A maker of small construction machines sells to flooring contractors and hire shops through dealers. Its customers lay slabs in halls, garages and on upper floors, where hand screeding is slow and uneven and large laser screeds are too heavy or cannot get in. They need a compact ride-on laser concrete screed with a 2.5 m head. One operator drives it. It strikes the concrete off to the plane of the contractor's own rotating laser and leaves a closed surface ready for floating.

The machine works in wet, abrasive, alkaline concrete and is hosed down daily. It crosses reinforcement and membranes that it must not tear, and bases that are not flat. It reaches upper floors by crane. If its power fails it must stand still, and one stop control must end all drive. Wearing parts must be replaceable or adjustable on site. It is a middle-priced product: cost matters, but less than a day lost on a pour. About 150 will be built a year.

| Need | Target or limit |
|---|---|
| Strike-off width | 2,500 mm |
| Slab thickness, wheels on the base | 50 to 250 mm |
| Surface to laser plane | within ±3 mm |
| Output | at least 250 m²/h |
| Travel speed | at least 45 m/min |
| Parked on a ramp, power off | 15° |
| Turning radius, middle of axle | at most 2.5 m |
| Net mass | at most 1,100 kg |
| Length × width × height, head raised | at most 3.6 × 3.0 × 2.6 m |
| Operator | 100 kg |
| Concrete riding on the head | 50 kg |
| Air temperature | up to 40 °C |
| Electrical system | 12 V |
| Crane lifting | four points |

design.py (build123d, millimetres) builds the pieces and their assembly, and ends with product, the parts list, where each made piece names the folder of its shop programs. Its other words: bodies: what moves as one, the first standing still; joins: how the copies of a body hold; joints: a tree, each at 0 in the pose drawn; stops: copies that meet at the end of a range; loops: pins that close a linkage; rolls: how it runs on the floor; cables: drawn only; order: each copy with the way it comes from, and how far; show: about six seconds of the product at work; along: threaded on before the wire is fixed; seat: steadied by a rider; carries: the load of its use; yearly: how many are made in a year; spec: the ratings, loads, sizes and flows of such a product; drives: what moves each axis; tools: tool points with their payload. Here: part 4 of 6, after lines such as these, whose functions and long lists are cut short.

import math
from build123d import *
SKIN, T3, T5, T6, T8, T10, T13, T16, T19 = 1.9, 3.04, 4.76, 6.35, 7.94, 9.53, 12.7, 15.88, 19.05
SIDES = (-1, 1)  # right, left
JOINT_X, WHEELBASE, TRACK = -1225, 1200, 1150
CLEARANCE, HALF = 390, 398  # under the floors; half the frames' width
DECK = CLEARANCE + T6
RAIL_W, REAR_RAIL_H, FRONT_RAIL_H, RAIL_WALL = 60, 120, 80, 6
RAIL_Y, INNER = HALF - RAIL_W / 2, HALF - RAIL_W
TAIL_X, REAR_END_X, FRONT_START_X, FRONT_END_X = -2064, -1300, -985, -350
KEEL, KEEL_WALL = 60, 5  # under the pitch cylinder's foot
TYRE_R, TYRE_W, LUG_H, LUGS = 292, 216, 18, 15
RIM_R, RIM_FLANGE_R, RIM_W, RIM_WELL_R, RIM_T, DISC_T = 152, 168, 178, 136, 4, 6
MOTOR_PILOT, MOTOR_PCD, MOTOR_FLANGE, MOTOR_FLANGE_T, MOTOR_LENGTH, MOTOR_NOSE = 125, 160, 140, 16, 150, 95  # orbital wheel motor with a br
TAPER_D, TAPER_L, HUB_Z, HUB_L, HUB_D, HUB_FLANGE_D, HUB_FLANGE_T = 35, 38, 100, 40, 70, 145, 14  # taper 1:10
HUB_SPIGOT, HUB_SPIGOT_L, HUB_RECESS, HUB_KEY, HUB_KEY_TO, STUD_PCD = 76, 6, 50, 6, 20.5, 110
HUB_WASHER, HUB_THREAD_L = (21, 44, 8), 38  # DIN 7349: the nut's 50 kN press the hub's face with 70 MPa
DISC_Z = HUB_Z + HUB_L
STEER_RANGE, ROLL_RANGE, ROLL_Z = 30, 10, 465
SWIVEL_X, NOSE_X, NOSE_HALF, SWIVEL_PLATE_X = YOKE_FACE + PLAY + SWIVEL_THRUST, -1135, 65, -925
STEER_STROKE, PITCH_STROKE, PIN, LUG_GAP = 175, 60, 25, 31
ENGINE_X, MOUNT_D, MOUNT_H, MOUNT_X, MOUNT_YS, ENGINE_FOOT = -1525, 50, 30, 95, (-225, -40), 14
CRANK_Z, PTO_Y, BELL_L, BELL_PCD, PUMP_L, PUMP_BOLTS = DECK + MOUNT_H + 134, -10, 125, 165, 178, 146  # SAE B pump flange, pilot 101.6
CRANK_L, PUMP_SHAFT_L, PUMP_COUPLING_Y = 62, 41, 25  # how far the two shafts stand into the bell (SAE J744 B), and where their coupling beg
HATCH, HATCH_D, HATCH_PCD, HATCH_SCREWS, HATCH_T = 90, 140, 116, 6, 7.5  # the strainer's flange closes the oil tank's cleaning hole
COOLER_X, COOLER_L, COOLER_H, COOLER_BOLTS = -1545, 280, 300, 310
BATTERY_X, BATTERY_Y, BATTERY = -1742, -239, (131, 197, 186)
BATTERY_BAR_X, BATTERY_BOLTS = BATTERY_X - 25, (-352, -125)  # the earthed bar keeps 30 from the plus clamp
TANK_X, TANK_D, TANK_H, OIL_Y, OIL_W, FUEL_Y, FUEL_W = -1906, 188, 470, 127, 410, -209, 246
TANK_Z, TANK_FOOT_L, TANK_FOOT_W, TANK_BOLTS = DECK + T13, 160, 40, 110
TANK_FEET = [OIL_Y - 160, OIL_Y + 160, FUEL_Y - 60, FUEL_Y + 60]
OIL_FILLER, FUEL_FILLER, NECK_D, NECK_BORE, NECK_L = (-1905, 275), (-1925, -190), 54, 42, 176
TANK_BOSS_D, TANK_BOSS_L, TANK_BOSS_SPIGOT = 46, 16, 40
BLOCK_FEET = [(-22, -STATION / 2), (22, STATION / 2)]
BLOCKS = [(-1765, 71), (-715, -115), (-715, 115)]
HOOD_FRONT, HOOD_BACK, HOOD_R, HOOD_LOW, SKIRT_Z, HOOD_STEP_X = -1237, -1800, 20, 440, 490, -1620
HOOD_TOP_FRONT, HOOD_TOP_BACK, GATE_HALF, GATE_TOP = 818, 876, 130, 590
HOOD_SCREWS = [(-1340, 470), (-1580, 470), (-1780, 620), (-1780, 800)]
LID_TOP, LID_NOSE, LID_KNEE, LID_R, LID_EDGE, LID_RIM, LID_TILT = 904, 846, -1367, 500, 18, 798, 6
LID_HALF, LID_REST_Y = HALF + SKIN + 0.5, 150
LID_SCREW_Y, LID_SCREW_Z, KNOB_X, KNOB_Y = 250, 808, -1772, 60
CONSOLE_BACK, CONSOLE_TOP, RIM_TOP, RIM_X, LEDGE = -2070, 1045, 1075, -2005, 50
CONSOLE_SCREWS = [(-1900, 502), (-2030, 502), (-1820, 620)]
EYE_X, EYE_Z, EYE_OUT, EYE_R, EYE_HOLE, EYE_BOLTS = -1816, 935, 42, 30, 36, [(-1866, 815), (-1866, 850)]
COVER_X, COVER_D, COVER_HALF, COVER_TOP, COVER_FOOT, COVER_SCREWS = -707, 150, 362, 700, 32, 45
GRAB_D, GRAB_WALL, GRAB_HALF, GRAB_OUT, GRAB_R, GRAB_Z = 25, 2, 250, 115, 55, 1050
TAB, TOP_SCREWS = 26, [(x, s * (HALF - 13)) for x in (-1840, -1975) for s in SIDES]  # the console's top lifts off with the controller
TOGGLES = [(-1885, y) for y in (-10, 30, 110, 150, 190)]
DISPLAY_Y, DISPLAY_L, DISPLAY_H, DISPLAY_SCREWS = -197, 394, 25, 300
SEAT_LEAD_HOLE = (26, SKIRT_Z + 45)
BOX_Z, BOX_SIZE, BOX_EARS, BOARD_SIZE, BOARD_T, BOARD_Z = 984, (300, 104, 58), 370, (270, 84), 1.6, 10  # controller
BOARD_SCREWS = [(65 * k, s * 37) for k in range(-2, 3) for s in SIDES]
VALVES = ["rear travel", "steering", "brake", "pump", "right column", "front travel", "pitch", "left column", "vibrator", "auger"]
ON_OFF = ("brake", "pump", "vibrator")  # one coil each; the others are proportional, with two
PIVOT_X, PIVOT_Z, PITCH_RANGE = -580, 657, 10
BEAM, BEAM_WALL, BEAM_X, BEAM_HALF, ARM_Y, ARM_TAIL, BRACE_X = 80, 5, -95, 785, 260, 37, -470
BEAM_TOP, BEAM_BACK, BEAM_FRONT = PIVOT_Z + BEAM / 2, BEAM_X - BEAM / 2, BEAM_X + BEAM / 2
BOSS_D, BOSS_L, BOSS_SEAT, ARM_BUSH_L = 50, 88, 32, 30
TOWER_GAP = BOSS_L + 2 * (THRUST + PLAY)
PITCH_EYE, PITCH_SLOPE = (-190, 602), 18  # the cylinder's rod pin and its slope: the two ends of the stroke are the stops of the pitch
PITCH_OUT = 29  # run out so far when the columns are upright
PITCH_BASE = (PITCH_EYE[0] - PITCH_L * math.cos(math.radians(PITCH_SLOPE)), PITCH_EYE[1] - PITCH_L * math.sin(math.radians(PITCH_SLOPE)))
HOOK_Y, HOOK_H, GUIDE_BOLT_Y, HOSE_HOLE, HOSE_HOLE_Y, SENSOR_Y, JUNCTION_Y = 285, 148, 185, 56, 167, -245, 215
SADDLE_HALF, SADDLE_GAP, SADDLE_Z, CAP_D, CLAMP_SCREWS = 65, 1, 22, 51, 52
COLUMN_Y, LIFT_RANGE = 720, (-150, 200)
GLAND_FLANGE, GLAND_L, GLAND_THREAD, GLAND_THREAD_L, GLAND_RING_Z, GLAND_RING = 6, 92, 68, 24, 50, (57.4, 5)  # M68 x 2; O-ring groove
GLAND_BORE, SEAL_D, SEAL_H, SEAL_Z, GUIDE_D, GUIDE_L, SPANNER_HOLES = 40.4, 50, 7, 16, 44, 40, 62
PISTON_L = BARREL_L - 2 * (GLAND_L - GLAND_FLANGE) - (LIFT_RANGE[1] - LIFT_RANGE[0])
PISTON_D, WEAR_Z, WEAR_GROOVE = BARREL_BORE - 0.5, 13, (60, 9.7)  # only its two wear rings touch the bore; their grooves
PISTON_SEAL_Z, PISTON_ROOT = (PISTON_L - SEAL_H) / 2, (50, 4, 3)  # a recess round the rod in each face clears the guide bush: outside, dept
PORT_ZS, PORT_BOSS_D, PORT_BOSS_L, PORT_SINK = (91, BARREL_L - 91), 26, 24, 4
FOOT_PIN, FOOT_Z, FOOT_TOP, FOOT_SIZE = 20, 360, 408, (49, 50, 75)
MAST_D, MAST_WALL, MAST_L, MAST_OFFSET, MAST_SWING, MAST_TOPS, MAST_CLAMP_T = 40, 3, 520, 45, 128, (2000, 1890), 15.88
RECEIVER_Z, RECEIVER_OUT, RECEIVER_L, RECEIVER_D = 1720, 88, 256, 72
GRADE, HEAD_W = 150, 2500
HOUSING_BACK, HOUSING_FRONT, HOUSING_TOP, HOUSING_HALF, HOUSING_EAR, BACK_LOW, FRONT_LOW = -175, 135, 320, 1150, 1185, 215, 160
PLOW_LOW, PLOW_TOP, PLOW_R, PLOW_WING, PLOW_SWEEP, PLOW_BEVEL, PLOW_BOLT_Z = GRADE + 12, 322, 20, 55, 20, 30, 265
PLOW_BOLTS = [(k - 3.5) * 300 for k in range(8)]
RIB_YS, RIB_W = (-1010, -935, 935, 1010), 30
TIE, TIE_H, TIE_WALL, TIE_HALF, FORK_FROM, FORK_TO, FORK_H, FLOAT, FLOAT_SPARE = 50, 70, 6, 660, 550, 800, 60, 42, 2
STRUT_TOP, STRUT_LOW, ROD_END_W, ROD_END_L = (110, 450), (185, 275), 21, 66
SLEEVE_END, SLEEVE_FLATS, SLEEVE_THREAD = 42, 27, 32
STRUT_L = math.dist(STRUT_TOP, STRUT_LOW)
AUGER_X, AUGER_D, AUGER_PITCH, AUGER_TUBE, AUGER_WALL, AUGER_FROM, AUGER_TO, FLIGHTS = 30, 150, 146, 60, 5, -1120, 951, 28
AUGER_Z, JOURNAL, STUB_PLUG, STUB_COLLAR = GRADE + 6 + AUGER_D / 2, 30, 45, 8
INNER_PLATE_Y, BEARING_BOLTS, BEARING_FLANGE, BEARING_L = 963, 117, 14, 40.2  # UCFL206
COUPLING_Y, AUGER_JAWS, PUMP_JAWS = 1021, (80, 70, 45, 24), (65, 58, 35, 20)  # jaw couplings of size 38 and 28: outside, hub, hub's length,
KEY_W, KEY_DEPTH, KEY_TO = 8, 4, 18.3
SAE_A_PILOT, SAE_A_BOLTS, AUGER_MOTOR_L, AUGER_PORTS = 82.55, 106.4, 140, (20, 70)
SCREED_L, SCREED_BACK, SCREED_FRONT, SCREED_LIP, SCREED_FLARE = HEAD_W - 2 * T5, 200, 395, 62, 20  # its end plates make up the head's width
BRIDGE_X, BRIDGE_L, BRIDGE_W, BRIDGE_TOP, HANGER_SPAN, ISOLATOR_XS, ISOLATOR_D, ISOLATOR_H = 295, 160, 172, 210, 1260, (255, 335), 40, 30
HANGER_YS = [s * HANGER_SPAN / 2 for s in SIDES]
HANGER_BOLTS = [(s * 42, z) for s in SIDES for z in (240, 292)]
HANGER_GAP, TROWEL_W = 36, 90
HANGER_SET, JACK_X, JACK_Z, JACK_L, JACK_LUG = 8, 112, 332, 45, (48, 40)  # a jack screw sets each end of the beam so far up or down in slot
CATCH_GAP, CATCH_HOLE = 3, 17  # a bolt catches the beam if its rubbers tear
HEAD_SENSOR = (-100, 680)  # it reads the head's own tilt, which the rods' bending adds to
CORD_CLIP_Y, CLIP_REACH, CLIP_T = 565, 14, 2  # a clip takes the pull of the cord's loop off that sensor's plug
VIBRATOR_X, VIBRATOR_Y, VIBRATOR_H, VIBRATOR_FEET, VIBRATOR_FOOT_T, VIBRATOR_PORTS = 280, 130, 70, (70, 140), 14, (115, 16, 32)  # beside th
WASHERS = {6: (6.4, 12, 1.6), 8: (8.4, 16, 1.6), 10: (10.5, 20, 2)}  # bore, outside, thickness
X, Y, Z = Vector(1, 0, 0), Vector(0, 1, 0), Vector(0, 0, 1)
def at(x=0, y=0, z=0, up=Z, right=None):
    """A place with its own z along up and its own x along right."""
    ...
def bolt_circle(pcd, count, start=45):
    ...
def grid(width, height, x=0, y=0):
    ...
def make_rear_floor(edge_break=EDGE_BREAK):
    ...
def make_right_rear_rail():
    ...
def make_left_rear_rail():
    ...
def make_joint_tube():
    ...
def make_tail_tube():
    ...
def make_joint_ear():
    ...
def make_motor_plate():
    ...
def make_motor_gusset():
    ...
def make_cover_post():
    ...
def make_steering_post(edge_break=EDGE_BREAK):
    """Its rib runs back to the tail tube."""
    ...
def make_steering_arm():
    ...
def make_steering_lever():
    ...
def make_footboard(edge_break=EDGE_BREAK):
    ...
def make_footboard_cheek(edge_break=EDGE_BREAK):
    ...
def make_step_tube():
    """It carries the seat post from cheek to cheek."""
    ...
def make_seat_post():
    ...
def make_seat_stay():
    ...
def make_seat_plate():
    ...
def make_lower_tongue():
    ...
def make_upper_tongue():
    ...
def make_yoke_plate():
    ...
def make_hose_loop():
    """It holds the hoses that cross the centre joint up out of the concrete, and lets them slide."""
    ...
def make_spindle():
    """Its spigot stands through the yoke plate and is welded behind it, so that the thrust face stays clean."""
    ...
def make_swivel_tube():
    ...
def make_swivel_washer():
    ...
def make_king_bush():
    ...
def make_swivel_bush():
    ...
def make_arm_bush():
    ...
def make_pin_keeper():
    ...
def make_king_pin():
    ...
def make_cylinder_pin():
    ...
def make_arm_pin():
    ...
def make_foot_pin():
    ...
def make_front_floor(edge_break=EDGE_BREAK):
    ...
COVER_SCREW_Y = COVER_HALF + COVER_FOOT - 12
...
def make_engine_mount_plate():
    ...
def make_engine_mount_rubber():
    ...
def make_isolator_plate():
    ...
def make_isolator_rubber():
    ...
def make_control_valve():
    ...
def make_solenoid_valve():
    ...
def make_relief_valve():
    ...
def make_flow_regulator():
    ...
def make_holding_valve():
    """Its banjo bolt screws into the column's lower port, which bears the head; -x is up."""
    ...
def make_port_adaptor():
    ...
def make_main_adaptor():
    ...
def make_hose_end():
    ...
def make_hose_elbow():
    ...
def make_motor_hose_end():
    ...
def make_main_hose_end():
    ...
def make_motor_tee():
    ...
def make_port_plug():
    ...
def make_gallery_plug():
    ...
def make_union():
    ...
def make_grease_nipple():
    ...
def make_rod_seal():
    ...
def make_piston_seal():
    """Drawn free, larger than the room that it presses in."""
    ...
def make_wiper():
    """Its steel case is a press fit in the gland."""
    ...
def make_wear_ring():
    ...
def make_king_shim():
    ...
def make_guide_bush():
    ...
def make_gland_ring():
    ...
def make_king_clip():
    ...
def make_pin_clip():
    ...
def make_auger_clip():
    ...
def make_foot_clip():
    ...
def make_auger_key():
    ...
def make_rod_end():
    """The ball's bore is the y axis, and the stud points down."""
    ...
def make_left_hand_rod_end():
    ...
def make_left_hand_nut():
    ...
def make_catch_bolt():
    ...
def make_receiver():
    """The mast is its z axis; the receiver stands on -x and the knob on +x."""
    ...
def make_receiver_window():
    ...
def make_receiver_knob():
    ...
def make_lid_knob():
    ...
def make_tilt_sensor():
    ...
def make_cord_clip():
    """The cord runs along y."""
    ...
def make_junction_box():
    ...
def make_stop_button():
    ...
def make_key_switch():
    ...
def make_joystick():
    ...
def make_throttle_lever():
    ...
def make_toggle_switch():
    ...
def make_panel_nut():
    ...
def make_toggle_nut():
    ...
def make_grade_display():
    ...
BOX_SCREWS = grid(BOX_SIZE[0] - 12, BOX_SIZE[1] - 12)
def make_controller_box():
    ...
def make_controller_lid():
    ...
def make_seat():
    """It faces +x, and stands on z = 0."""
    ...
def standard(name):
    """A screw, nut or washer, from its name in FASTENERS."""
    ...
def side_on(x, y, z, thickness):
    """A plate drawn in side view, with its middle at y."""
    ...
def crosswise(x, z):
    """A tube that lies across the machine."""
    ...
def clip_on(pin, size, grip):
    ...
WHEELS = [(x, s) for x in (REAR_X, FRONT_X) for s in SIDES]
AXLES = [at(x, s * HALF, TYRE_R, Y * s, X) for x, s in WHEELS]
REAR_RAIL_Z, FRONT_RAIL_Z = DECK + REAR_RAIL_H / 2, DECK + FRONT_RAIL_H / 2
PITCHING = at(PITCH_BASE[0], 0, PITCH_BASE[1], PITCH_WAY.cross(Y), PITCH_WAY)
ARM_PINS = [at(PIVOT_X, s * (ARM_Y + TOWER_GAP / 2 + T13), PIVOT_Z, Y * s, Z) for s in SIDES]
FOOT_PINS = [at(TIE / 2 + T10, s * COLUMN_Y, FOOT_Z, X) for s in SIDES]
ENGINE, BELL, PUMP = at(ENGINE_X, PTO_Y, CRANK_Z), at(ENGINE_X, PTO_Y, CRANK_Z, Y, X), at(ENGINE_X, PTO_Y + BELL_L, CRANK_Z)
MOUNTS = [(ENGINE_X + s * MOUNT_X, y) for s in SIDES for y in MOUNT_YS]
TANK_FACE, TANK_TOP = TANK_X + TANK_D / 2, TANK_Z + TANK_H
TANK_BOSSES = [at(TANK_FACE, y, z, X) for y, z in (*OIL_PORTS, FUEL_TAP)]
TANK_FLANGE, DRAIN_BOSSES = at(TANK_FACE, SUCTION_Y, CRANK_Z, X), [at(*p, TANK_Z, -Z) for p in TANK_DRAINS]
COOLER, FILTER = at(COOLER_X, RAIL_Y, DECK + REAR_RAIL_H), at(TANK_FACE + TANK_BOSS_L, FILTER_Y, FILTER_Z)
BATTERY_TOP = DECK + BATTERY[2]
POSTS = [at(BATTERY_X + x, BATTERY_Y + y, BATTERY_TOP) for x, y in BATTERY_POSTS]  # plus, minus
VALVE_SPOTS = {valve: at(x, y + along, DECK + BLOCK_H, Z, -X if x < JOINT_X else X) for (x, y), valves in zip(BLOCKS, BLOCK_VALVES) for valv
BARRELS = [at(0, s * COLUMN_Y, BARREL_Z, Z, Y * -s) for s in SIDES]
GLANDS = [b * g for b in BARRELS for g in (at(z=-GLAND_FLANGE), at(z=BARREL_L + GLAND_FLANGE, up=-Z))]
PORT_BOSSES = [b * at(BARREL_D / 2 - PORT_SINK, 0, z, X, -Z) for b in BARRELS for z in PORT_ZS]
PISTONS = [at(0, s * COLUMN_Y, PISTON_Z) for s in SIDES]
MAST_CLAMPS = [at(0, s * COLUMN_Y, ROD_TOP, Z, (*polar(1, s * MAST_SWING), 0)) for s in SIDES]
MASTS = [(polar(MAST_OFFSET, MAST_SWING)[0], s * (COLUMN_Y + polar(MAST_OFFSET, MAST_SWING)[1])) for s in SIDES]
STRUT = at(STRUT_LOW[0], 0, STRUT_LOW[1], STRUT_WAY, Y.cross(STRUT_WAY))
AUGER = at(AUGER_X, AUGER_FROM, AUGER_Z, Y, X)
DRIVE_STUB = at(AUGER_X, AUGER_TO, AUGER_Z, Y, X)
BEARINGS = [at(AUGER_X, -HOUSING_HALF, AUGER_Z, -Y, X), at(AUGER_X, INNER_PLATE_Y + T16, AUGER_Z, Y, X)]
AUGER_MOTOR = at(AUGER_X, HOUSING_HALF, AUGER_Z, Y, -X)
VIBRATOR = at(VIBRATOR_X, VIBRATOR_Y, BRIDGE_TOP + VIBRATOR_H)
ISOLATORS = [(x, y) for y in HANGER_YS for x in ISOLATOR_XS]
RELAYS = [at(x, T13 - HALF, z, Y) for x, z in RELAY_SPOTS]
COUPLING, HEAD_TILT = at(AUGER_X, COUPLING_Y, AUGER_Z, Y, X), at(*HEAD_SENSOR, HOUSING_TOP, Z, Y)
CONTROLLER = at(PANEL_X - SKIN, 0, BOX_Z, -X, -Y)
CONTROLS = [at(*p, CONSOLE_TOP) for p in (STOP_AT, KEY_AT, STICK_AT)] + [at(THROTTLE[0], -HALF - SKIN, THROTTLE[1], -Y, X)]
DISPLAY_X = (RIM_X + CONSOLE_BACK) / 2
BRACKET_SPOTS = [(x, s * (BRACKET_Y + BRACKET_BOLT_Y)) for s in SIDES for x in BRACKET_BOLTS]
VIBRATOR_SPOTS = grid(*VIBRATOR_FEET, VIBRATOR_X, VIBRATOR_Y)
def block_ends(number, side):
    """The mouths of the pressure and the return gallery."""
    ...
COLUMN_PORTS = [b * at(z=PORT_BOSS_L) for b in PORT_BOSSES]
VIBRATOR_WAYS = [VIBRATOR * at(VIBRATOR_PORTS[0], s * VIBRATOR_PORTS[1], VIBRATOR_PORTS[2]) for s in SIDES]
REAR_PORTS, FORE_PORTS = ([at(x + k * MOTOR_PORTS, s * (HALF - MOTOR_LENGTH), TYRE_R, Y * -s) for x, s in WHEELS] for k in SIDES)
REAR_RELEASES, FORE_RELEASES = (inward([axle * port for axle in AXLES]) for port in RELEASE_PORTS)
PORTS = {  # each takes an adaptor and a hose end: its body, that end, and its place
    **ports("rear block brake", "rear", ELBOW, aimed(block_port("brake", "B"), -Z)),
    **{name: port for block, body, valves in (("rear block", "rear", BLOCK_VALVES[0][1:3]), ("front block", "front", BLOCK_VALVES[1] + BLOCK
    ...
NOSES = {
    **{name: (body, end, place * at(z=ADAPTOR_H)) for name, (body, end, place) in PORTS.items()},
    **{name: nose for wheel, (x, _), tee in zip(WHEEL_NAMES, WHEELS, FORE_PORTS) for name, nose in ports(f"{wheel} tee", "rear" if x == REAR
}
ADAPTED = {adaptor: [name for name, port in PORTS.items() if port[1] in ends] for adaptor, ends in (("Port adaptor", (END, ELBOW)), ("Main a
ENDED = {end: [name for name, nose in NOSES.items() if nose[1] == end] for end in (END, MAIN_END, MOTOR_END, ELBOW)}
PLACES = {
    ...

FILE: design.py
    "Left front rail": [at((FRONT_START_X + FRONT_END_X) / 2, RAIL_Y, FRONT_RAIL_Z)],
    "Front tube": [crosswise(FRONT_END_X - RAIL_W / 2, FRONT_RAIL_Z)],
    "Keel": [at(SWIVEL_PLATE_X, 0, CLEARANCE - KEEL / 2)],
    "Nose plate": [at(NOSE_X, 0, ROLL_Z, X)],
    "Swivel plate": [at(SWIVEL_PLATE_X, 0, ROLL_Z, X)],
    "Tower": [side_on(PIVOT_X, s * ARM_Y + k * (TOWER_GAP + T13) / 2, PIVOT_Z, T13) for s in SIDES for k in SIDES],
    "Pitch foot lug": [side_on(PITCH_BASE[0], s * (LUG_GAP + T13) / 2, PITCH_BASE[1], T13) for s in SIDES],
    # wheels
    "Wheel motor": AXLES,
    "Wheel motor shaft": AXLES,
    "Motor bolt": [a * at(*p, MOTOR_FLANGE_T) for a in AXLES for p in bolt_circle(MOTOR_PCD, 4)],
    "Hub": [a * at(z=HUB_Z) for a in AXLES],
    "Hub washer": [a * at(z=HUB_Z + TAPER_L) for a in AXLES],
    "Hub nut": [a * at(z=HUB_Z + TAPER_L + HUB_WASHER[2]) for a in AXLES],
    "Wheel stud": [a * at(*p, DISC_Z - HUB_FLANGE_T, -Z) for a in AXLES for p in bolt_circle(STUD_PCD, 4)],
    "Rim": [a * at(z=TRACK / 2 - HALF) for a in AXLES],
    "Tyre": [at(x, s * TRACK / 2, TYRE_R, Y, X) for x, s in WHEELS],
    "Wheel nut": [a * at(*p, DISC_Z + DISC_T) for a in AXLES for p in bolt_circle(STUD_PCD, 4)],
    # engine bay
    "Engine mount plate": [at(*p, DECK) for p in MOUNTS] + [at(*p, DECK + MOUNT_H, -Z) for p in MOUNTS],
    "Engine mount rubber": [at(*p, DECK) for p in MOUNTS],
    "Mount nut": [at(*p, CLEARANCE, -Z) for p in MOUNTS] + [at(*p, DECK + MOUNT_H + ENGINE_FOOT) for p in MOUNTS],
    "Engine": [ENGINE],
    "Pump coupling": [BELL * at(z=PUMP_COUPLING_Y)],
    "Bell housing": [BELL],
    "Bell bolt": [BELL * at(*p, 12) for p in bolt_circle(BELL_PCD, 4)],
    "Pump": [PUMP],
    "Pump bolt": [PUMP * at(s * PUMP_BOLTS / 2, 14, 0, Y) for s in SIDES],
    "Intake duct": [at(ENGINE_X, -INNER, DECK + REAR_RAIL_H)],
    "Muffler": [ENGINE],
    "Muffler shield": [ENGINE],
    "Muffler bolt": [ENGINE * at(s * 50, 8 + SKIN, 165, Y) for s in SIDES],
    "Oil tank front": [at(TANK_X, OIL_Y, TANK_Z)],
    "Oil tank back": [at(TANK_X, OIL_Y, TANK_Z)],
    "Fuel tank front": [at(TANK_X, FUEL_Y, TANK_Z)],
    "Fuel tank back": [at(TANK_X, FUEL_Y, TANK_Z)],
    "Tank foot": [at(TANK_X, y, DECK) for y in TANK_FEET],
    "Tank boss": TANK_BOSSES,
    "Tank flange": [TANK_FLANGE],
    "Filler neck": [at(*p, TANK_TOP) for p in (OIL_FILLER, FUEL_FILLER)],
    "Filler cap": [at(*p, TANK_TOP + NECK_L) for p in (OIL_FILLER, FUEL_FILLER)],
    "Spill tray": [at(*p, CONSOLE_TOP) for p in (OIL_FILLER, FUEL_FILLER)],
    "Tank bolt": [at(TANK_X + s * TANK_BOLTS / 2, y, CLEARANCE, -Z) for y in TANK_FEET for s in SIDES],
    "Suction strainer": [TANK_FLANGE * at(z=T13)],
    "Strainer bolt": [TANK_FLANGE * at(*p, T13 + HATCH_T) for p in bolt_circle(HATCH_PCD, HATCH_SCREWS, 0)],
    "Suction tail": [PUMP * PUMP_SUCTION],
    "Oil filter": [FILTER],
    "Drain tail": [TANK_BOSSES[1] * at(z=TANK_BOSS_L)],
    "Fuel pickup": [TANK_BOSSES[2] * at(z=TANK_BOSS_L)],
    "Oil cooler": [COOLER],
    "Cooler bolt": [COOLER * at(s * COOLER_BOLTS / 2, 0, 5) for s in SIDES],
    "Battery": [at(BATTERY_X, BATTERY_Y, DECK)],
    "Battery cleat": [at(BATTERY_X, BATTERY_Y, DECK)],
    "Battery bar": [at(BATTERY_BAR_X, sum(BATTERY_BOLTS) / 2, BATTERY_TOP)],
    "Short battery screw": [at(BATTERY_BAR_X, BATTERY_BOLTS[0], BATTERY_TOP + T8)],
    "Long battery screw": [at(BATTERY_BAR_X, BATTERY_BOLTS[1], BATTERY_TOP + T8)],
    "Isolator": POSTS[:1],
    "Terminal screw": [POSTS[0] * at(14, -16, 9, X)],
    "Power relay": RELAYS,
    "Relay screw": [r * at(z=2) for r in RELAYS],
    # hydraulics
    "Rear manifold": [at(*BLOCKS[0], DECK)],
    "Manifold": [at(*p, DECK) for p in BLOCKS[1:]],
    "Manifold bolt": [at(x + dx, y + dy, CLEARANCE, -Z) for x, y in BLOCKS for dx, dy in BLOCK_FEET],
    "Control valve": [VALVE_SPOTS[valve] for valve in VALVES if valve not in ON_OFF],
    "Solenoid valve": [VALVE_SPOTS["brake"], VALVE_SPOTS["vibrator"]],
    "Relief valve": [VALVE_SPOTS["relief"]],
    "Holding valve": COLUMN_PORTS[::2],
    "Flow regulator": VIBRATOR_WAYS[1:],
    "Union": block_ends(1, 1),
    "Port plug": [b * at(z=PORT_BOSS_L) for b in DRAIN_BOSSES] + [REAR_RELEASES[2]],
    "Gallery plug": block_ends(2, 1),
    "Motor tee": FORE_PORTS,
    **{adaptor: [PORTS[name][2] for name in names] for adaptor, names in ADAPTED.items()},
    **{end: [NOSES[name][2] for name in names] for end, names in ENDED.items()},
    # covers and controls
    "Hood": [at(HOOD_FRONT)],
    "Console": [at(CONSOLE_BACK)],
    "Console top": [at(PANEL_X)],
    "Console tab": [at(*p, CONSOLE_TOP - SKIN - T8) for p in TOP_SCREWS],
    "Top screw": [at(*p, CONSOLE_TOP) for p in TOP_SCREWS],
    "Grab rail": [at(CONSOLE_BACK - SKIN, 0, GRAB_Z)],
    "Rail backer": [at(CONSOLE_BACK, s * GRAB_HALF, RIM_TOP - 80, X) for s in SIDES],
    "Hood screw": [at(x, s * (HALF + SKIN), z, Y * s) for s in SIDES for x, z in HOOD_SCREWS],
    "Console screw": [at(x, s * (HALF + SKIN), z, Y * s) for s in SIDES for x, z in CONSOLE_SCREWS],
    "Clinch nut": [at(HOOD_FRONT, s * LID_SCREW_Y, LID_SCREW_Z, -X) for s in SIDES] + [at(KNOB_X, s * KNOB_Y, LID_TOP - SKIN, -Z) for s in SIDES],
    "Lid": [at()],
    "Lid cheek": [side_on(0, s * (LID_HALF + SKIN / 2), 0, SKIN) for s in SIDES],
    "Lid rest": [side_on(LID_FRONT, s * LID_REST_Y, HOOD_TOP_FRONT, T3) for s in SIDES],
    "Lid washer": LID_SCREWS,
    "Lid screw": [p * at(z=WASHERS[6][2]) for p in LID_SCREWS],
    "Grommet": [at(CONSOLE_BACK, *SEAT_LEAD_HOLE, -X)],
    "Lid knob": LID_KNOBS,
    "Right lifting eye": [at(EYE_X, -HALF - SKIN, EYE_Z)],

    "Left lifting eye": [at(EYE_X, HALF + SKIN, EYE_Z)],
    "Eye bolt screw": [at(x, s * (HALF + SKIN + T8), z, Y * s) for s in SIDES for x, z in EYE_BOLTS],
    "Stop button": CONTROLS[:1],
    "Key switch": CONTROLS[1:2],
    "Joystick": CONTROLS[2:3],
    "Throttle lever": CONTROLS[3:],
    "Panel nut": [c * at(z=-SKIN, up=-Z) for c in CONTROLS],
    "Toggle switch": [at(*p, CONSOLE_TOP - SKIN) for p in TOGGLES],
    "Toggle nut": [at(*p, CONSOLE_TOP) for p in TOGGLES],
    "Grade display": [at(DISPLAY_X, DISPLAY_Y, RIM_TOP)],
    "Display screw": [at(DISPLAY_X, DISPLAY_Y + s * DISPLAY_SCREWS / 2, RIM_TOP - SKIN, -Z) for s in SIDES],
    "Controller box": [CONTROLLER],
    "Controller board": [CONTROLLER * at(z=BOARD_Z)],
    "Board screw": [CONTROLLER * at(*p, BOARD_Z + BOARD_T) for p in BOARD_SCREWS],
    "Controller lid": [CONTROLLER * at(z=BOX_SIZE[2])],
    "Controller lid screw": [CONTROLLER * at(*p, BOX_SIZE[2] + 3) for p in BOX_SCREWS],
    "Controller screw": [at(PANEL_X, s * BOX_EARS / 2, BOX_Z, X) for s in SIDES],
    "Valve cover": [at(COVER_X, 0, COVER_Z)],
    "Valve cover face": [at(COVER_X + s * (COVER_D - SKIN) / 2 - SKIN / 2, 0, COVER_Z, X) for s in SIDES],
    "Cover screw": [at(*p, COVER_Z + SKIN) for p in grid(2 * COVER_SCREWS, 2 * COVER_SCREW_Y, COVER_X)],
    # lift frame
    "Crossbeam": [crosswise(BEAM_X, PIVOT_Z)],
    "Lift arm": [at(PIVOT_X, s * ARM_Y, PIVOT_Z) for s in SIDES],
    "Arm brace": [crosswise(BRACE_X, PIVOT_Z)],
    "Arm boss": [at(PIVOT_X, s * ARM_Y, PIVOT_Z, Y) for s in SIDES],
    "Arm bush": [at(PIVOT_X, s * ARM_Y + k * BOSS_L / 2, PIVOT_Z, Y * k) for s in SIDES for k in SIDES],
    "Arm pin": ARM_PINS,
    "Beam gusset": [at(BEAM_BACK, s * (ARM_Y + BEAM / 2), PIVOT_Z - s * T8 / 2, Z * s) for s in SIDES],
    "Lifting hook": [side_on(BRACE_X - 20, s * HOOK_Y, BEAM_TOP, T13) for s in SIDES],
    "Pitch lug": [side_on(PITCH_EYE[0], s * (LUG_GAP + T13) / 2, PITCH_EYE[1], T13) for s in SIDES],
    "Column saddle": [at(0, s * COLUMN_Y, PIVOT_Z + k * SADDLE_Z - T19 / 2) for s in SIDES for k in SIDES],
    "Column cap": [at(0, s * COLUMN_Y, PIVOT_Z + k * SADDLE_Z - T19 / 2) for s in SIDES for k in SIDES],
    "Cap screw": [at(CAP_SEAT, s * COLUMN_Y + j * CLAMP_SCREWS, PIVOT_Z + k * SADDLE_Z, X) for s in SIDES for k in SIDES for j in SIDES],
    "Hose guide bolt": [at(BRACE_X, s * GUIDE_BOLT_Y, BEAM_TOP + 34) for s in SIDES],
    "Hose guide nut": [at(BRACE_X, s * GUIDE_BOLT_Y, BEAM_TOP) for s in SIDES],
    "Hose grommet": [at(BEAM_BACK + BEAM_WALL, HOSE_HOLE_Y, PIVOT_Z, -X)],
    "Pitch cylinder": [PITCHING],
    "Pitch rod": [PITCHING * Pos(PITCH_OUT, 0, 0)],
    "Tilt sensor": [at(BEAM_X, SENSOR_Y, BEAM_TOP), HEAD_TILT],
    "Junction box": [at(BEAM_X, JUNCTION_Y, BEAM_TOP)],
    "Sensor screw": [at(BEAM_X, y + s * span / 2, BEAM_TOP + 6) for y, span in ((SENSOR_Y, SENSOR_SCREWS), (JUNCTION_Y, JUNCTION_SCREWS)) for s in SIDES],
    "Head sensor screw": [at(*p, HOUSING_TOP + 6) for p in HEAD_SENSOR_SCREWS] + [at(*CLIP_SCREW, HOUSING_TOP + CLIP_T)],
    "Head sensor nut": [at(*p, HOUSING_TOP - T5, -Z) for p in (*HEAD_SENSOR_SCREWS, CLIP_SCREW)],
    "Cord clip": [at(HEAD_SENSOR[0], CORD_CLIP_Y, HOUSING_TOP)],
    # columns and masts
    "Barrel": BARRELS,
    "Port boss": PORT_BOSSES + DRAIN_BOSSES,
    "Gland": GLANDS,
    "Guide bush": [g * at(z=GLAND_L - GUIDE_L) for g in GLANDS],
    "Rod seal": [g * at(z=SEAL_Z) for g in GLANDS],
    "Wiper": [g * at(z=SEAL_H, up=-Z) for g in GLANDS],
    "Gland ring": [g * at(z=GLAND_RING_Z + GLAND_RING[1] / 2) for g in GLANDS],
    "Column rod": [at(0, s * COLUMN_Y, FOOT_TOP) for s in SIDES],
    "Piston seal": [p * at(z=PISTON_SEAL_Z + 0.4) for p in PISTONS],
    "Wear ring": [p * way * at(z=WEAR_Z + 0.1) for p in PISTONS for way in (at(), at(z=PISTON_L, up=-Z))],
    "Rod foot": [at(0, s * COLUMN_Y, FOOT_Z) for s in SIDES],
    "Foot pin": FOOT_PINS,
    "Foot clip": [clip_on(p, FOOT_PIN, TIE + 2 * T10) for p in FOOT_PINS],
    "Mast clamp": MAST_CLAMPS,
    "Mast clamp screw": [c * at(z=MAST_CLAMP_T) for c in MAST_CLAMPS],
    "Pinch screw": [c * at(PINCH_X, PINCH_HALF, MAST_CLAMP_T / 2, Y) for c in MAST_CLAMPS],
    "Mast": [at(*p, top - MAST_L) for p, top in zip(MASTS, MAST_TOPS)],
    "Mast cap": [at(*p, top) for p, top in zip(MASTS, MAST_TOPS)],
    "Receiver": [at(*p, RECEIVER_Z) for p in MASTS],
    "Receiver window": [at(*p, RECEIVER_Z) for p in MASTS],
    "Receiver knob": [at(x + MAST_D / 2 + 30, y, RECEIVER_Z, X) for x, y in MASTS],
    # head
    "Tie bar": [crosswise(0, FOOT_Z)],
    "Fixed fork": [at(x, -COLUMN_Y, FOOT_Z, -X, -Y) for x in (-TIE / 2, TIE / 2 + T10)],
    "Floating fork": [at(x, COLUMN_Y, FOOT_Z, X, Y) for x in (-TIE / 2 - T10, TIE / 2)],
    "Fork end": [side_on(0, s * (FORK_TO + T19 / 2), FOOT_Z, T19) for s in SIDES],
    "Upper strut lug": [side_on(0, s * (ROD_END_W + T8) / 2, FOOT_Z, T8) for s in SIDES],
    "Lower strut lug": [side_on(STRUT_LOW[0], s * (ROD_END_W + T8) / 2, STRUT_LOW[1], T8) for s in SIDES],
    "Strut sleeve": [STRUT * at(z=SLEEVE_END)],
    "Rod end": [STRUT * at(up=-Z)],
    "Left-hand rod end": [STRUT * at(z=STRUT_L)],
    "Jam nut": [STRUT * at(z=SLEEVE_END, up=-Z)],
    "Left-hand nut": [STRUT * at(z=SLEEVE_END + round(STRUT_L - 2 * SLEEVE_END))],
    "Strut bolt": [at(x, -ROD_END_W / 2 - T8, z, -Y) for x, z in (STRUT_LOW, STRUT_TOP)],
    "Strut nut": [at(x, ROD_END_W / 2 + T8, z, Y) for x, z in (STRUT_LOW, STRUT_TOP)],
    "Head bracket": [at(0, s * BRACKET_Y, HOUSING_TOP, Z, X * s) for s in SIDES],
    "Head pivot bolt": [at(0, s * (BRACKET_Y + T6), FOOT_Z, Y * s) for s in SIDES],
    "Bracket bolt": [at(*p, HOUSING_TOP + T6) for p in BRACKET_SPOTS],
    "Bracket nut": [at(*p, HOUSING_TOP - T5, -Z) for p in BRACKET_SPOTS],
    "Auger housing": [at()],
    "Housing rib": [at((HOUSING_BACK + HOUSING_FRONT) / 2, y, HOUSING_TOP) for y in RIB_YS],
    "Bearing plate": [side_on(AUGER_X, y, AUGER_Z, T16) for y in (T16 / 2 - HOUSING_HALF, INNER_PLATE_Y + T16 / 2)],
    "Auger motor plate": [side_on(AUGER_X, HOUSING_HALF - T13 / 2, AUGER_Z, T13)],
    "Idle shoe": [at(AUGER_X, 0, SHOE_Z)],
    "Drive shoe": [at(AUGER_X, 0, SHOE_Z)],
    "Shoe stud": [at(*p, SHOE_Z, -Z) for p in SHOE_STUDS],
    "Shoe nut": [at(*p, HOUSING_TOP) for p in SHOE_STUDS],
    "Plow": [at(HOUSING_BACK, 0, PLOW_LOW, -X, -Y)],
    "Plow washer": [at(HOUSING_BACK - T6, y, PLOW_BOLT_Z, -X) for y in PLOW_BOLTS],
    "Plow bolt": [at(HOUSING_BACK - T6 - WASHERS[10][2], y, PLOW_BOLT_Z, -X) for y in PLOW_BOLTS],
    "Plow nut": [at(HOUSING_BACK + T5, y, PLOW_BOLT_Z, X) for y in PLOW_BOLTS],
    "Auger tube": [AUGER],
    "Auger flight": [AUGER * Pos(0, 0, 8 + k * AUGER_PITCH / 2) * Rot(0, 0, 180 * k) for k in range(FLIGHTS)],
    "Idle stub": [AUGER * at(up=-Z)],
    "Auger clip": [AUGER * at(z=-CLIP_Z - 0.05, up=-Z)],
    "Drive stub": [DRIVE_STUB],
    "Auger key": [DRIVE_STUB * at(JOURNAL / 2 - KEY_DEPTH, 0, KEY_Z, X, Z)],
    "Auger coupling": [COUPLING],
    "Coupling set screw": [COUPLING * COUPLING_SCREW * at(z=(AUGER_JAWS[1] - JOURNAL) / 2 - 12, up=-Z)],
    "Bearing housing": BEARINGS,
    "Bearing outer ring": BEARINGS,
    "Bearing inner ring": BEARINGS,
    "Bearing bolt": [b * at(s * BEARING_BOLTS / 2, 0, BEARING_FLANGE) for b in BEARINGS for s in SIDES],
    "Auger motor": [AUGER_MOTOR],
    "Auger motor shaft": [AUGER_MOTOR * Rot(0, 0, 180)],
    "Auger motor screw": [AUGER_MOTOR * at(s * SAE_A_BOLTS / 2, 0, 14) for s in SIDES],
    "Hanger back": [at(HOUSING_FRONT, y, 0, X) for y in HANGER_YS],
    "Hanger cheek": [side_on(0, y + s * (HANGER_GAP + T6) / 2, 0, T6) for y in HANGER_YS for s in SIDES],
    "Hanger sole": [at(BRIDGE_X, y, HANGER_Z) for y in HANGER_YS],
    "Hanger lug": [at(JACK_X, y, JACK_Z) for y in HANGER_YS],
    "Jack screw": [at(JACK_X, y, HOUSING_TOP + JACK_L) for y in HANGER_YS],
    "Jack nut": [at(JACK_X, y, JACK_Z + T13) for y in HANGER_YS],
    "Hanger washer": [at(HOUSING_FRONT + T8, y + dy, z, X) for y in HANGER_YS for dy, z in HANGER_BOLTS],
    "Hanger bolt": [at(HOUSING_FRONT + T8 + WASHERS[10][2], y + dy, z, X) for y in HANGER_YS for dy, z in HANGER_BOLTS],
    "Hanger nut": [at(HOUSING_FRONT - T5, y + dy, z, -X) for y in HANGER_YS for dy, z in HANGER_BOLTS],
    "Isolator plate": [at(*p, BRIDGE_TOP) for p in ISOLATORS] + [at(*p, HANGER_Z, -Z) for p in ISOLATORS],
    "Isolator rubber": [at(*p, BRIDGE_TOP) for p in ISOLATORS],
    "Isolator nut": [at(*p, BRIDGE_TOP - T6, -Z) for p in ISOLATORS] + [at(*p, HANGER_Z + T8) for p in ISOLATORS],
    "Catch bolt": [at(BRIDGE_X, y, HANGER_Z + T8 + CATCH_GAP) for y in HANGER_YS],
    "Catch jam nut": [at(BRIDGE_X, y, BRIDGE_TOP) for y in HANGER_YS],
    "Catch nut": [at(BRIDGE_X, y, BRIDGE_TOP - T6, -Z) for y in HANGER_YS],
    "Screed beam": [at(0, 0, GRADE)],
    "Screed end": [side_on(0, s * (SCREED_L + T5) / 2, GRADE, T5) for s in SIDES],
    "Trowel": [at(SCREED_FRONT, (SCREED_L - TROWEL_W) / 2, GRADE)],
    "Screed bridge": [at(BRIDGE_X, y, GRADE + T5) for y in (*HANGER_YS, VIBRATOR_Y)],
    "Vibrator": [VIBRATOR],
    "Vibrator cap": [VIBRATOR * at(-55, up=-X)],
    "Vibrator motor": [VIBRATOR],
    "Vibrator rotor": [VIBRATOR],
    "Vibrator bolt": [at(*p, BRIDGE_TOP + VIBRATOR_FOOT_T) for p in VIBRATOR_SPOTS],
    "Vibrator nut": [at(*p, BRIDGE_TOP - T6, -Z) for p in VIBRATOR_SPOTS],
}

# Grade 8.8, zinc plated. Through bolts take locking nuts; screws and studs in tapped holes, the glands and the rods' threads are set with medium threadlocker.
FASTENERS = {
    "Seat bolt": "ISO4017 M8x20", "Swivel bolt": "ISO4017 M20x45", "Motor bolt": "ISO4762 M12x30", "Hub nut": "ISO10511 M20x1.5", "Wheel stud": "ISO4017 M12x40", "Wheel nut": "ISO10511 M12",
    "Mount nut": "ISO10511 M10", "Bell bolt": "ISO4017 M10x30", "Pump bolt": "ISO4017 M12x30", "Muffler bolt": "ISO4017 M8x25", "Tank bolt": "ISO4017 M8x16", "Cooler bolt": "ISO4017 M6x12",
    "Short battery screw": "ISO4762 M6x80", "Long battery screw": "ISO4762 M8x200", "Terminal screw": "ISO4762 M6x25", "Manifold bolt": "ISO4017 M8x20", "Hood screw": "ISO7380 M6x12", "Console screw": "ISO7380 M6x12",
    "Clinch nut": "CLINCH M6", "Lid screw": "ISO7380 M6x12", "Lid washer": "ISO7089 M6", "Eye bolt screw": "ISO4017 M10x25", "Display screw": "ISO4762 M5x10", "Board screw": "ISO4762 M3x8", "Controller lid screw": "ISO4762 M4x12",
    "Controller screw": "ISO7380 M6x10", "Top screw": "ISO7380 M6x10", "Relay screw": "ISO7380 M6x12", "Cover screw": "ISO7380 M6x12", "Cap screw": "ISO4762 M10x50", "Hose guide bolt": "ISO4017 M12x45", "Hose guide nut": "ISO4032 M12",
    "Sensor screw": "ISO4762 M5x12", "Mast clamp screw": "ISO4762 M12x35", "Pinch screw": "ISO4762 M6x25", "Jam nut": "ISO4035 M16", "Strut bolt": "ISO4017 M16x60", "Strut nut": "ISO10511 M16",
    "Head pivot bolt": "ISO4017 M16x25", "Bracket bolt": "ISO4017 M12x30", "Bracket nut": "ISO10511 M12", "Plow bolt": "ISO4017 M10x30", "Plow washer": "ISO7089 M10", "Plow nut": "ISO10511 M10", "Coupling set screw": "ISO4026 M8x12",
    "Bearing bolt": "ISO4017 M14x30", "Auger motor screw": "ISO4762 M12x30", "Hanger bolt": "ISO4017 M10x30", "Hanger nut": "ISO10511 M10", "Isolator nut": "ISO10511 M8",
    "Vibrator bolt": "ISO4017 M10x35", "Vibrator nut": "ISO10511 M10", "Seat washer": "ISO7089 M8", "Strainer bolt": "ISO4017 M8x16", "Head sensor screw": "ISO4762 M5x20", "Head sensor nut": "ISO10511 M5",
    "Shoe stud": "ISO4017 M12x45", "Shoe nut": "ISO10511 M12", "Jack screw": f"ISO4017 M10x{JACK_L}", "Jack nut": "ISO4032 M10", "Hanger washer": "ISO7089 M10", "Catch jam nut": "ISO4035 M10", "Catch nut": "ISO10511 M10",
}


def placed(name, piece=None):
    piece = piece or standard(name)
    return [place * piece for place in PLACES[name]]


if __name__ == "__main__":
    assembly = Compound(children=[
        *placed("Rear floor", make_rear_floor()),  # Rear floor
        *placed("Right rear rail", make_right_rear_rail()),  # Right rear rail
        *placed("Left rear rail", make_left_rear_rail()),  # Left rear rail
        *placed("Joint tube", make_joint_tube()),  # Joint tube
        *placed("Tail tube", make_tail_tube()),  # Tail tube
        *placed("Joint ear", make_joint_ear()),  # Joint ear
        *placed("Motor plate", make_motor_plate()),  # Motor plate
        *placed("Motor gusset", make_motor_gusset()),  # Motor gusset
        *placed("Cover post", make_cover_post()),  # Cover post
        *placed("Steering post", make_steering_post()),  # Steering post
        *placed("Steering arm", make_steering_arm()),  # Steering arm
        *placed("Steering lever", make_steering_lever()),  # Steering lever
        *placed("Footboard cheek", make_footboard_cheek()),  # Footboard cheek
        *placed("Footboard", make_footboard()),  # Footboard
        *placed("Step tube", make_step_tube()),  # Step tube
        *placed("Seat post", make_seat_post()),  # Seat post
        *placed("Seat stay", make_seat_stay()),  # Seat stay
        *placed("Seat plate", make_seat_plate()),  # Seat plate
        *placed("Seat", make_seat()),  # Seat
        *placed("Seat washer"),  # Seat washer
        *placed("Seat bolt"),  # Seat bolt
        *placed("Yoke plate", make_yoke_plate()),  # Yoke plate
        *placed("Lower tongue", make_lower_tongue()),  # Lower tongue
        *placed("Upper tongue", make_upper_tongue()),  # Upper tongue
        *placed("Hose loop", make_hose_loop()),  # Hose loop
        *placed("Spindle", make_spindle()),  # Spindle
        *placed("King bush", make_king_bush()),  # King bush
        *placed("King pin", make_king_pin()),  # King pin
        *placed("King shim", make_king_shim()),  # King shim
        *placed("King clip", make_king_clip()),  # King clip
        *placed("Swivel tube", make_swivel_tube()),  # Swivel tube
        *placed("Swivel bush", make_swivel_bush()),  # Swivel bush
        *placed("Grease nipple", make_grease_nipple()),  # Grease nipple
        *placed("Swivel washer", make_swivel_washer()),  # Swivel washer
        *placed("Swivel bolt"),  # Swivel bolt
        *placed("Steering cylinder", make_steering_cylinder()),  # Steering cylinder
        *placed("Steering rod", make_steering_rod()),  # Steering rod
        *placed("Cylinder pin", make_cylinder_pin()),  # Cylinder pin
        *placed("Pin keeper", make_pin_keeper()),  # Pin keeper
        *placed("Pin clip", make_pin_clip()),  # Pin clip
        *placed("Front floor", make_front_floor()),  # Front floor
        *placed("Right front rail", make_right_front_rail()),  # Right front rail
        *placed("Left front rail", make_left_front_rail()),  # Left front rail
        *placed("Front tube", make_front_tube()),  # Front tube
        *placed("Keel", make_keel()),  # Keel
        *placed("Nose plate", make_nose_plate()),  # Nose plate
        *placed("Swivel plate", make_swivel_plate()),  # Swivel plate
        *placed("Tower", make_tower()),  # Tower
        *placed("Pitch foot lug", make_pitch_foot_lug()),  # Pitch foot lug
        *placed("Wheel motor", make_wheel_motor()),  # Wheel motor
        *placed("Wheel motor shaft", make_wheel_motor_shaft()),  # Wheel motor shaft
        *placed("Motor bolt"),  # Motor bolt
        *placed("Hub", make_hub()),  # Hub
        *placed("Hub washer", make_hub_washer()),  # Hub washer
        *placed("Hub nut"),  # Hub nut
        *placed("Wheel stud"),  # Wheel stud
        *placed("Rim", make_rim()),  # Rim
        *placed("Tyre", make_tyre()),  # Tyre
        *placed("Wheel nut"),  # Wheel nut
        *placed("Engine mount plate", make_engine_mount_plate()),  # Engine mount plate
        *placed("Engine mount rubber", make_engine_mount_rubber()),  # Engine mount rubber
        *placed("Mount nut"),  # Mount nut
        *placed("Engine", make_engine()),  # Engine
        *placed("Pump coupling", make_pump_coupling()),  # Pump coupling
        *placed("Bell housing", make_bell_housing()),  # Bell housing
        *placed("Bell bolt"),  # Bell bolt
        *placed("Pump", make_pump()),  # Pump
        *placed("Pump bolt"),  # Pump bolt
        *placed("Intake duct", make_intake_duct()),  # Intake duct
        *placed("Muffler", make_muffler()),  # Muffler
        *placed("Muffler shield", make_muffler_shield()),  # Muffler shield
        *placed("Muffler bolt"),  # Muffler bolt
        *placed("Oil tank front", make_oil_tank_front()),  # Oil tank front
        *placed("Oil tank back", make_oil_tank_back()),  # Oil tank back
        *placed("Fuel tank front", make_fuel_tank_front()),  # Fuel tank front
        *placed("Fuel tank back", make_fuel_tank_back()),  # Fuel tank back
        *placed("Tank foot", make_tank_foot()),  # Tank foot
        *placed("Tank boss", make_tank_boss()),  # Tank boss
        *placed("Tank flange", make_tank_flange()),  # Tank flange
        *placed("Filler neck", make_filler_neck()),  # Filler neck
        *placed("Filler cap", make_filler_cap()),  # Filler cap
        *placed("Spill tray", make_spill_tray()),  # Spill tray
        *placed("Tank bolt"),  # Tank bolt
        *placed("Suction strainer", make_suction_strainer()),  # Suction strainer
        *placed("Strainer bolt"),  # Strainer bolt
        *placed("Suction tail", make_suction_tail()),  # Suction tail
        *placed("Oil filter", make_oil_filter()),  # Oil filter
        *placed("Drain tail", make_drain_tail()),  # Drain tail
        *placed("Fuel pickup", make_fuel_pickup()),  # Fuel pickup
        *placed("Oil cooler", make_oil_cooler()),  # Oil cooler
        *placed("Cooler bolt"),  # Cooler bolt
        *placed("Battery", make_battery()),  # Battery
        *placed("Battery cleat", make_battery_cleat()),  # Battery cleat
        *placed("Battery bar", make_battery_bar()),  # Battery bar
        *placed("Short battery screw"),  # Short battery screw
        *placed("Long battery screw"),  # Long battery screw
        *placed("Isolator", make_isolator()),  # Isolator
        *placed("Terminal screw"),  # Terminal screw
        *placed("Power relay", make_power_relay()),  # Power relay
        *placed("Relay screw"),  # Relay screw
        *placed("Rear manifold", make_rear_manifold()),  # Rear manifold
        *placed("Manifold", make_manifold()),  # Manifold
        *placed("Manifold bolt"),  # Manifold bolt
        *placed("Control valve", make_control_valve()),  # Control valve
        *placed("Solenoid valve", make_solenoid_valve()),  # Solenoid valve
        *placed("Relief valve", make_relief_valve()),  # Relief valve
        *placed("Holding valve", make_holding_valve()),  # Holding valve
        *placed("Flow regulator", make_flow_regulator()),  # Flow regulator
        *placed("Union", make_union()),  # Union
        *placed("Port plug", make_port_plug()),  # Port plug
        *placed("Gallery plug", make_gallery_plug()),  # Gallery plug
        *placed("Motor tee", make_motor_tee()),  # Motor tee
        *placed("Port adaptor", make_port_adaptor()),  # Port adaptor
        *placed("Main adaptor", make_main_adaptor()),  # Main adaptor
        *placed("Hose end", make_hose_end()),  # Hose end
        *placed("Main hose end", make_main_hose_end()),  # Main hose end
        *placed("Motor hose end", make_motor_hose_end()),  # Motor hose end
        *placed("Hose elbow", make_hose_elbow()),  # Hose elbow
        *placed("Hood", make_hood()),  # Hood
        *placed("Console", make_console()),  # Console
        *placed("Console top", make_console_top()),  # Console top
        *placed("Console tab", make_console_tab()),  # Console tab
        *placed("Top screw"),  # Top screw
        *placed("Grab rail", make_grab_rail()),  # Grab rail
        *placed("Rail backer", make_rail_backer()),  # Rail backer
        *placed("Hood screw"),  # Hood screw
        *placed("Console screw"),  # Console screw
        *placed("Clinch nut"),  # Clinch nut
        *placed("Lid", make_lid()),  # Lid
        *placed("Lid cheek", make_lid_cheek()),  # Lid cheek
        *placed("Lid rest", make_lid_rest()),  # Lid rest
        *placed("Lid washer"),  # Lid washer
        *placed("Lid screw"),  # Lid screw
        *placed("Grommet", make_grommet()),  # Grommet
        *placed("Lid knob", make_lid_knob()),  # Lid knob
        *placed("Right lifting eye", make_right_lifting_eye()),  # Right lifting eye
        *placed("Left lifting eye", make_left_lifting_eye()),  # Left lifting eye
        *placed("Eye bolt screw"),  # Eye bolt screw
        *placed("Stop button", make_stop_button()),  # Stop button
        *placed("Key switch", make_key_switch()),  # Key switch
        *placed("Joystick", make_joystick()),  # Joystick
        *placed("Throttle lever", make_throttle_lever()),  # Throttle lever
        *placed("Panel nut", make_panel_nut()),  # Panel nut
        *placed("Toggle switch", make_toggle_switch()),  # Toggle switch
        *placed("Toggle nut", make_toggle_nut()),  # Toggle nut
        *placed("Grade display", make_grade_display()),  # Grade display
        *placed("Display screw"),  # Display screw
        *placed("Controller box", make_controller_box()),  # Controller box
        *placed("Controller board", make_controller_board()),  # Controller board
        *placed("Board screw"),  # Board screw
        *placed("Controller lid", make_controller_lid()),  # Controller lid
        *placed("Controller lid screw"),  # Controller lid screw
        *placed("Controller screw"),  # Controller screw
        *placed("Valve cover", make_valve_cover()),  # Valve cover
        *placed("Valve cover face", make_valve_cover_face()),  # Valve cover face
        *placed("Cover screw"),  # Cover screw
        *placed("Crossbeam", make_crossbeam()),  # Crossbeam
        *placed("Lift arm", make_lift_arm()),  # Lift arm
        *placed("Arm brace", make_arm_brace()),  # Arm brace
        *placed("Arm boss", make_arm_boss()),  # Arm boss
        *placed("Arm bush", make_arm_bush()),  # Arm bush
        *placed("Arm pin", make_arm_pin()),  # Arm pin
        *placed("Beam gusset", make_beam_gusset()),  # Beam gusset
        *placed("Lifting hook", make_lifting_hook()),  # Lifting hook
        *placed("Pitch lug", make_pitch_lug()),  # Pitch lug
        *placed("Column saddle", make_column_saddle()),  # Column saddle
        *placed("Column cap", make_column_cap()),  # Column cap
        *placed("Cap screw"),  # Cap screw
        *placed("Hose guide bolt"),  # Hose guide bolt
        *placed("Hose guide nut"),  # Hose guide nut
        *placed("Hose grommet", make_hose_grommet()),  # Hose grommet
        *placed("Pitch cylinder", make_pitch_cylinder()),  # Pitch cylinder
        *placed("Pitch rod", make_pitch_rod()),  # Pitch rod
        *placed("Tilt sensor", make_tilt_sensor()),  # Tilt sensor
        *placed("Junction box", make_junction_box()),  # Junction box
        *placed("Sensor screw"),  # Sensor screw
        *placed("Head sensor screw"),  # Head sensor screw
        *placed("Head sensor nut"),  # Head sensor nut
        *placed("Cord clip", make_cord_clip()),  # Cord clip
        *placed("Barrel", make_barrel()),  # Barrel
        *placed("Port boss", make_port_boss()),  # Port boss
        *placed("Gland", make_gland()),  # Gland
        *placed("Guide bush", make_guide_bush()),  # Guide bush
        *placed("Rod seal", make_rod_seal()),  # Rod seal
        *placed("Wiper", make_wiper()),  # Wiper
        *placed("Gland ring", make_gland_ring()),  # Gland ring
        *placed("Column rod", make_column_rod()),  # Column rod
        *placed("Piston seal", make_piston_seal()),  # Piston seal
        *placed("Wear ring", make_wear_ring()),  # Wear ring
        *placed("Rod foot", make_rod_foot()),  # Rod foot
        *placed("Foot pin", make_foot_pin()),  # Foot pin
        *placed("Foot clip", make_foot_clip()),  # Foot clip
        *placed("Mast clamp", make_mast_clamp()),  # Mast clamp
        *placed("Mast clamp screw"),  # Mast clamp screw
        *placed("Pinch screw"),  # Pinch screw
        *placed("Mast", make_mast()),  # Mast
        *placed("Mast cap", make_mast_cap()),  # Mast cap
        *placed("Receiver", make_receiver()),  # Receiver
        *placed("Receiver window", make_receiver_window()),  # Receiver window
        *placed("Receiver knob", make_receiver_knob()),  # Receiver knob
        *placed("Tie bar", make_tie_bar()),  # Tie bar
        *placed("Fixed fork", make_fixed_fork()),  # Fixed fork
        *placed("Floating fork", make_floating_fork()),  # Floating fork
        *placed("Fork end", make_fork_end()),  # Fork end
        *placed("Upper strut lug", make_upper_strut_lug()),  # Upper strut lug
        *placed("Lower strut lug", make_lower_strut_lug()),  # Lower strut lug
        *placed("Strut sleeve", make_strut_sleeve()),  # Strut sleeve
        *placed("Rod end", make_rod_end()),  # Rod end
        *placed("Left-hand rod end", make_left_hand_rod_end()),  # Left-hand rod end
        *placed("Jam nut"),  # Jam nut
        *placed("Left-hand nut", make_left_hand_nut()),  # Left-hand nut
        *placed("Strut bolt"),  # Strut bolt
        *placed("Strut nut"),  # Strut nut
        *placed("Head bracket", make_head_bracket()),  # Head bracket
        *placed("Head pivot bolt"),  # Head pivot bolt
        *placed("Bracket bolt"),  # Bracket bolt
        *placed("Bracket nut"),  # Bracket nut
        *placed("Auger housing", make_auger_housing()),  # Auger housing
        *placed("Housing rib", make_housing_rib()),  # Housing rib
        *placed("Bearing plate", make_bearing_plate()),  # Bearing plate
        *placed("Auger motor plate", make_auger_motor_plate()),  # Auger motor plate
        *placed("Idle shoe", make_idle_shoe()),  # Idle shoe

        *placed("Drive shoe", make_drive_shoe()),  # Drive shoe
        *placed("Shoe stud"),  # Shoe stud
        *placed("Shoe nut"),  # Shoe nut
        *placed("Plow", make_plow()),  # Plow
        *placed("Plow washer"),  # Plow washer
        *placed("Plow bolt"),  # Plow bolt
        *placed("Plow nut"),  # Plow nut
        *placed("Auger tube", make_auger_tube()),  # Auger tube
        *placed("Auger flight", make_auger_flight()),  # Auger flight
        *placed("Idle stub", make_idle_stub()),  # Idle stub
        *placed("Auger clip", make_auger_clip()),  # Auger clip
        *placed("Drive stub", make_drive_stub()),  # Drive stub
        *placed("Auger key", make_auger_key()),  # Auger key
        *placed("Auger coupling", make_auger_coupling()),  # Auger coupling
        *placed("Coupling set screw"),  # Coupling set screw
        *placed("Bearing housing", make_bearing_housing()),  # Bearing housing
        *placed("Bearing outer ring", make_bearing_outer_ring()),  # Bearing outer ring
        *placed("Bearing inner ring", make_bearing_inner_ring()),  # Bearing inner ring
        *placed("Bearing bolt"),  # Bearing bolt
        *placed("Auger motor", make_auger_motor()),  # Auger motor
        *placed("Auger motor shaft", make_auger_motor_shaft()),  # Auger motor shaft
        *placed("Auger motor screw"),  # Auger motor screw
        *placed("Hanger back", make_hanger_back()),  # Hanger back
        *placed("Hanger cheek", make_hanger_cheek()),  # Hanger cheek
        *placed("Hanger sole", make_hanger_sole()),  # Hanger sole
        *placed("Hanger lug", make_hanger_lug()),  # Hanger lug
        *placed("Jack screw"),  # Jack screw
        *placed("Jack nut"),  # Jack nut
        *placed("Hanger washer"),  # Hanger washer
        *placed("Hanger bolt"),  # Hanger bolt
        *placed("Hanger nut"),  # Hanger nut
        *placed("Isolator plate", make_isolator_plate()),  # Isolator plate
        *placed("Isolator rubber", make_isolator_rubber()),  # Isolator rubber
        *placed("Isolator nut"),  # Isolator nut
        *placed("Catch bolt", make_catch_bolt()),  # Catch bolt
        *placed("Catch jam nut"),  # Catch jam nut
        *placed("Catch nut"),  # Catch nut
        *placed("Screed beam", make_screed_beam()),  # Screed beam
        *placed("Screed end", make_screed_end()),  # Screed end
        *placed("Trowel", make_trowel()),  # Trowel
        *placed("Screed bridge", make_screed_bridge()),  # Screed bridge
        *placed("Vibrator", make_vibrator()),  # Vibrator
        *placed("Vibrator cap", make_vibrator_cap()),  # Vibrator cap
        *placed("Vibrator motor", make_vibrator_motor()),  # Vibrator motor
        *placed("Vibrator rotor", make_vibrator_rotor()),  # Vibrator rotor
        *placed("Vibrator bolt"),  # Vibrator bolt
        *placed("Vibrator nut"),  # Vibrator nut
    ])


# ---------------------------------------------------------------- pieces

def copies(name, *numbers):
    return [f"{name}-{n}" for n in numbers or range(1, len(PLACES[name]) + 1)]


def every(*names):
    return [copy for name in names for copy in copies(name)]


def thread(male, d, pitch, place, length):
    """A thread that runs from a place along its z."""
    ends = [[round(v, 2) for v in (place * Pos(0, 0, z)).position] for z in (0, length)]
    return {"male": male, "d": d, "pitch": pitch, "from": ends[0], "to": ends[1]}


def stud(d, pitch, length, place=at(up=-Z)):
    return [thread(True, d, pitch, place, length)]


def tapped(d, pitch, length, *places):
    return [thread(False, d, pitch, place, length) for place in places]


def made(material, finish, *names, threads=None):
    return {name: {"folder": name.lower().replace(" ", "_"), "material": material, "finish": finish, **({"threads": threads} if threads else {})} for name in names}


def bought(what, material, finish, grams, threads=None, **more):
    return {"bought": what, "material": material, "finish": finish, "grams": grams, **({"threads": threads} if threads else {}), **more}


S235, S355, BLACK, WHITE, PLATED, RUBBER, PLASTIC = "mild steel S235", "structural steel S355", "black paint", "white paint", "zinc steel", "black rubber", "black plastic"
WHEEL_MOTOR = "orbital wheel motor 315 cm3, 460 N m at 120 bar, with spring-applied disc brake 600 N m (released by 28 to 210 bar), taper shaft 35, pilot 125, G 1/2 ports"
AUGER_DRIVE = "orbital motor 125 cm3, 200 N m at 120 bar, SAE A flange, keyed shaft 25, G 1/2 ports"
VIBRATOR_UNIT = "hydraulic vibrator with gear motor 2 cm3, 2 kN at 4500 rpm, G 3/8 ports"  # it bears 20 bar in its return line
STEERING_RAM = "hydraulic cylinder 50/30 x 175, eye ends for 25 mm pins, 180 bar"
PITCH_RAM = "hydraulic cylinder 50/30 x 60 with flanged dual counterbalance valve set to 175 bar, eye ends for 25 mm pins, 180 bar"
FLANGE_BEARING = "two-bolt flange bearing with triple-lip seals, size 206, bore 30"
ENGINE_MOUNT, BEAM_MOUNT = "rubber buffer mount 50 x 30 M10, two studs 28 mm", "rubber buffer mount 40 x 30 M8, two studs 23 mm"
LASER_RECEIVER = "laser receiver for machine control, 360 degrees, 190 mm window, CAN, 12 V 2 W, with clamp for a 40 mm mast"
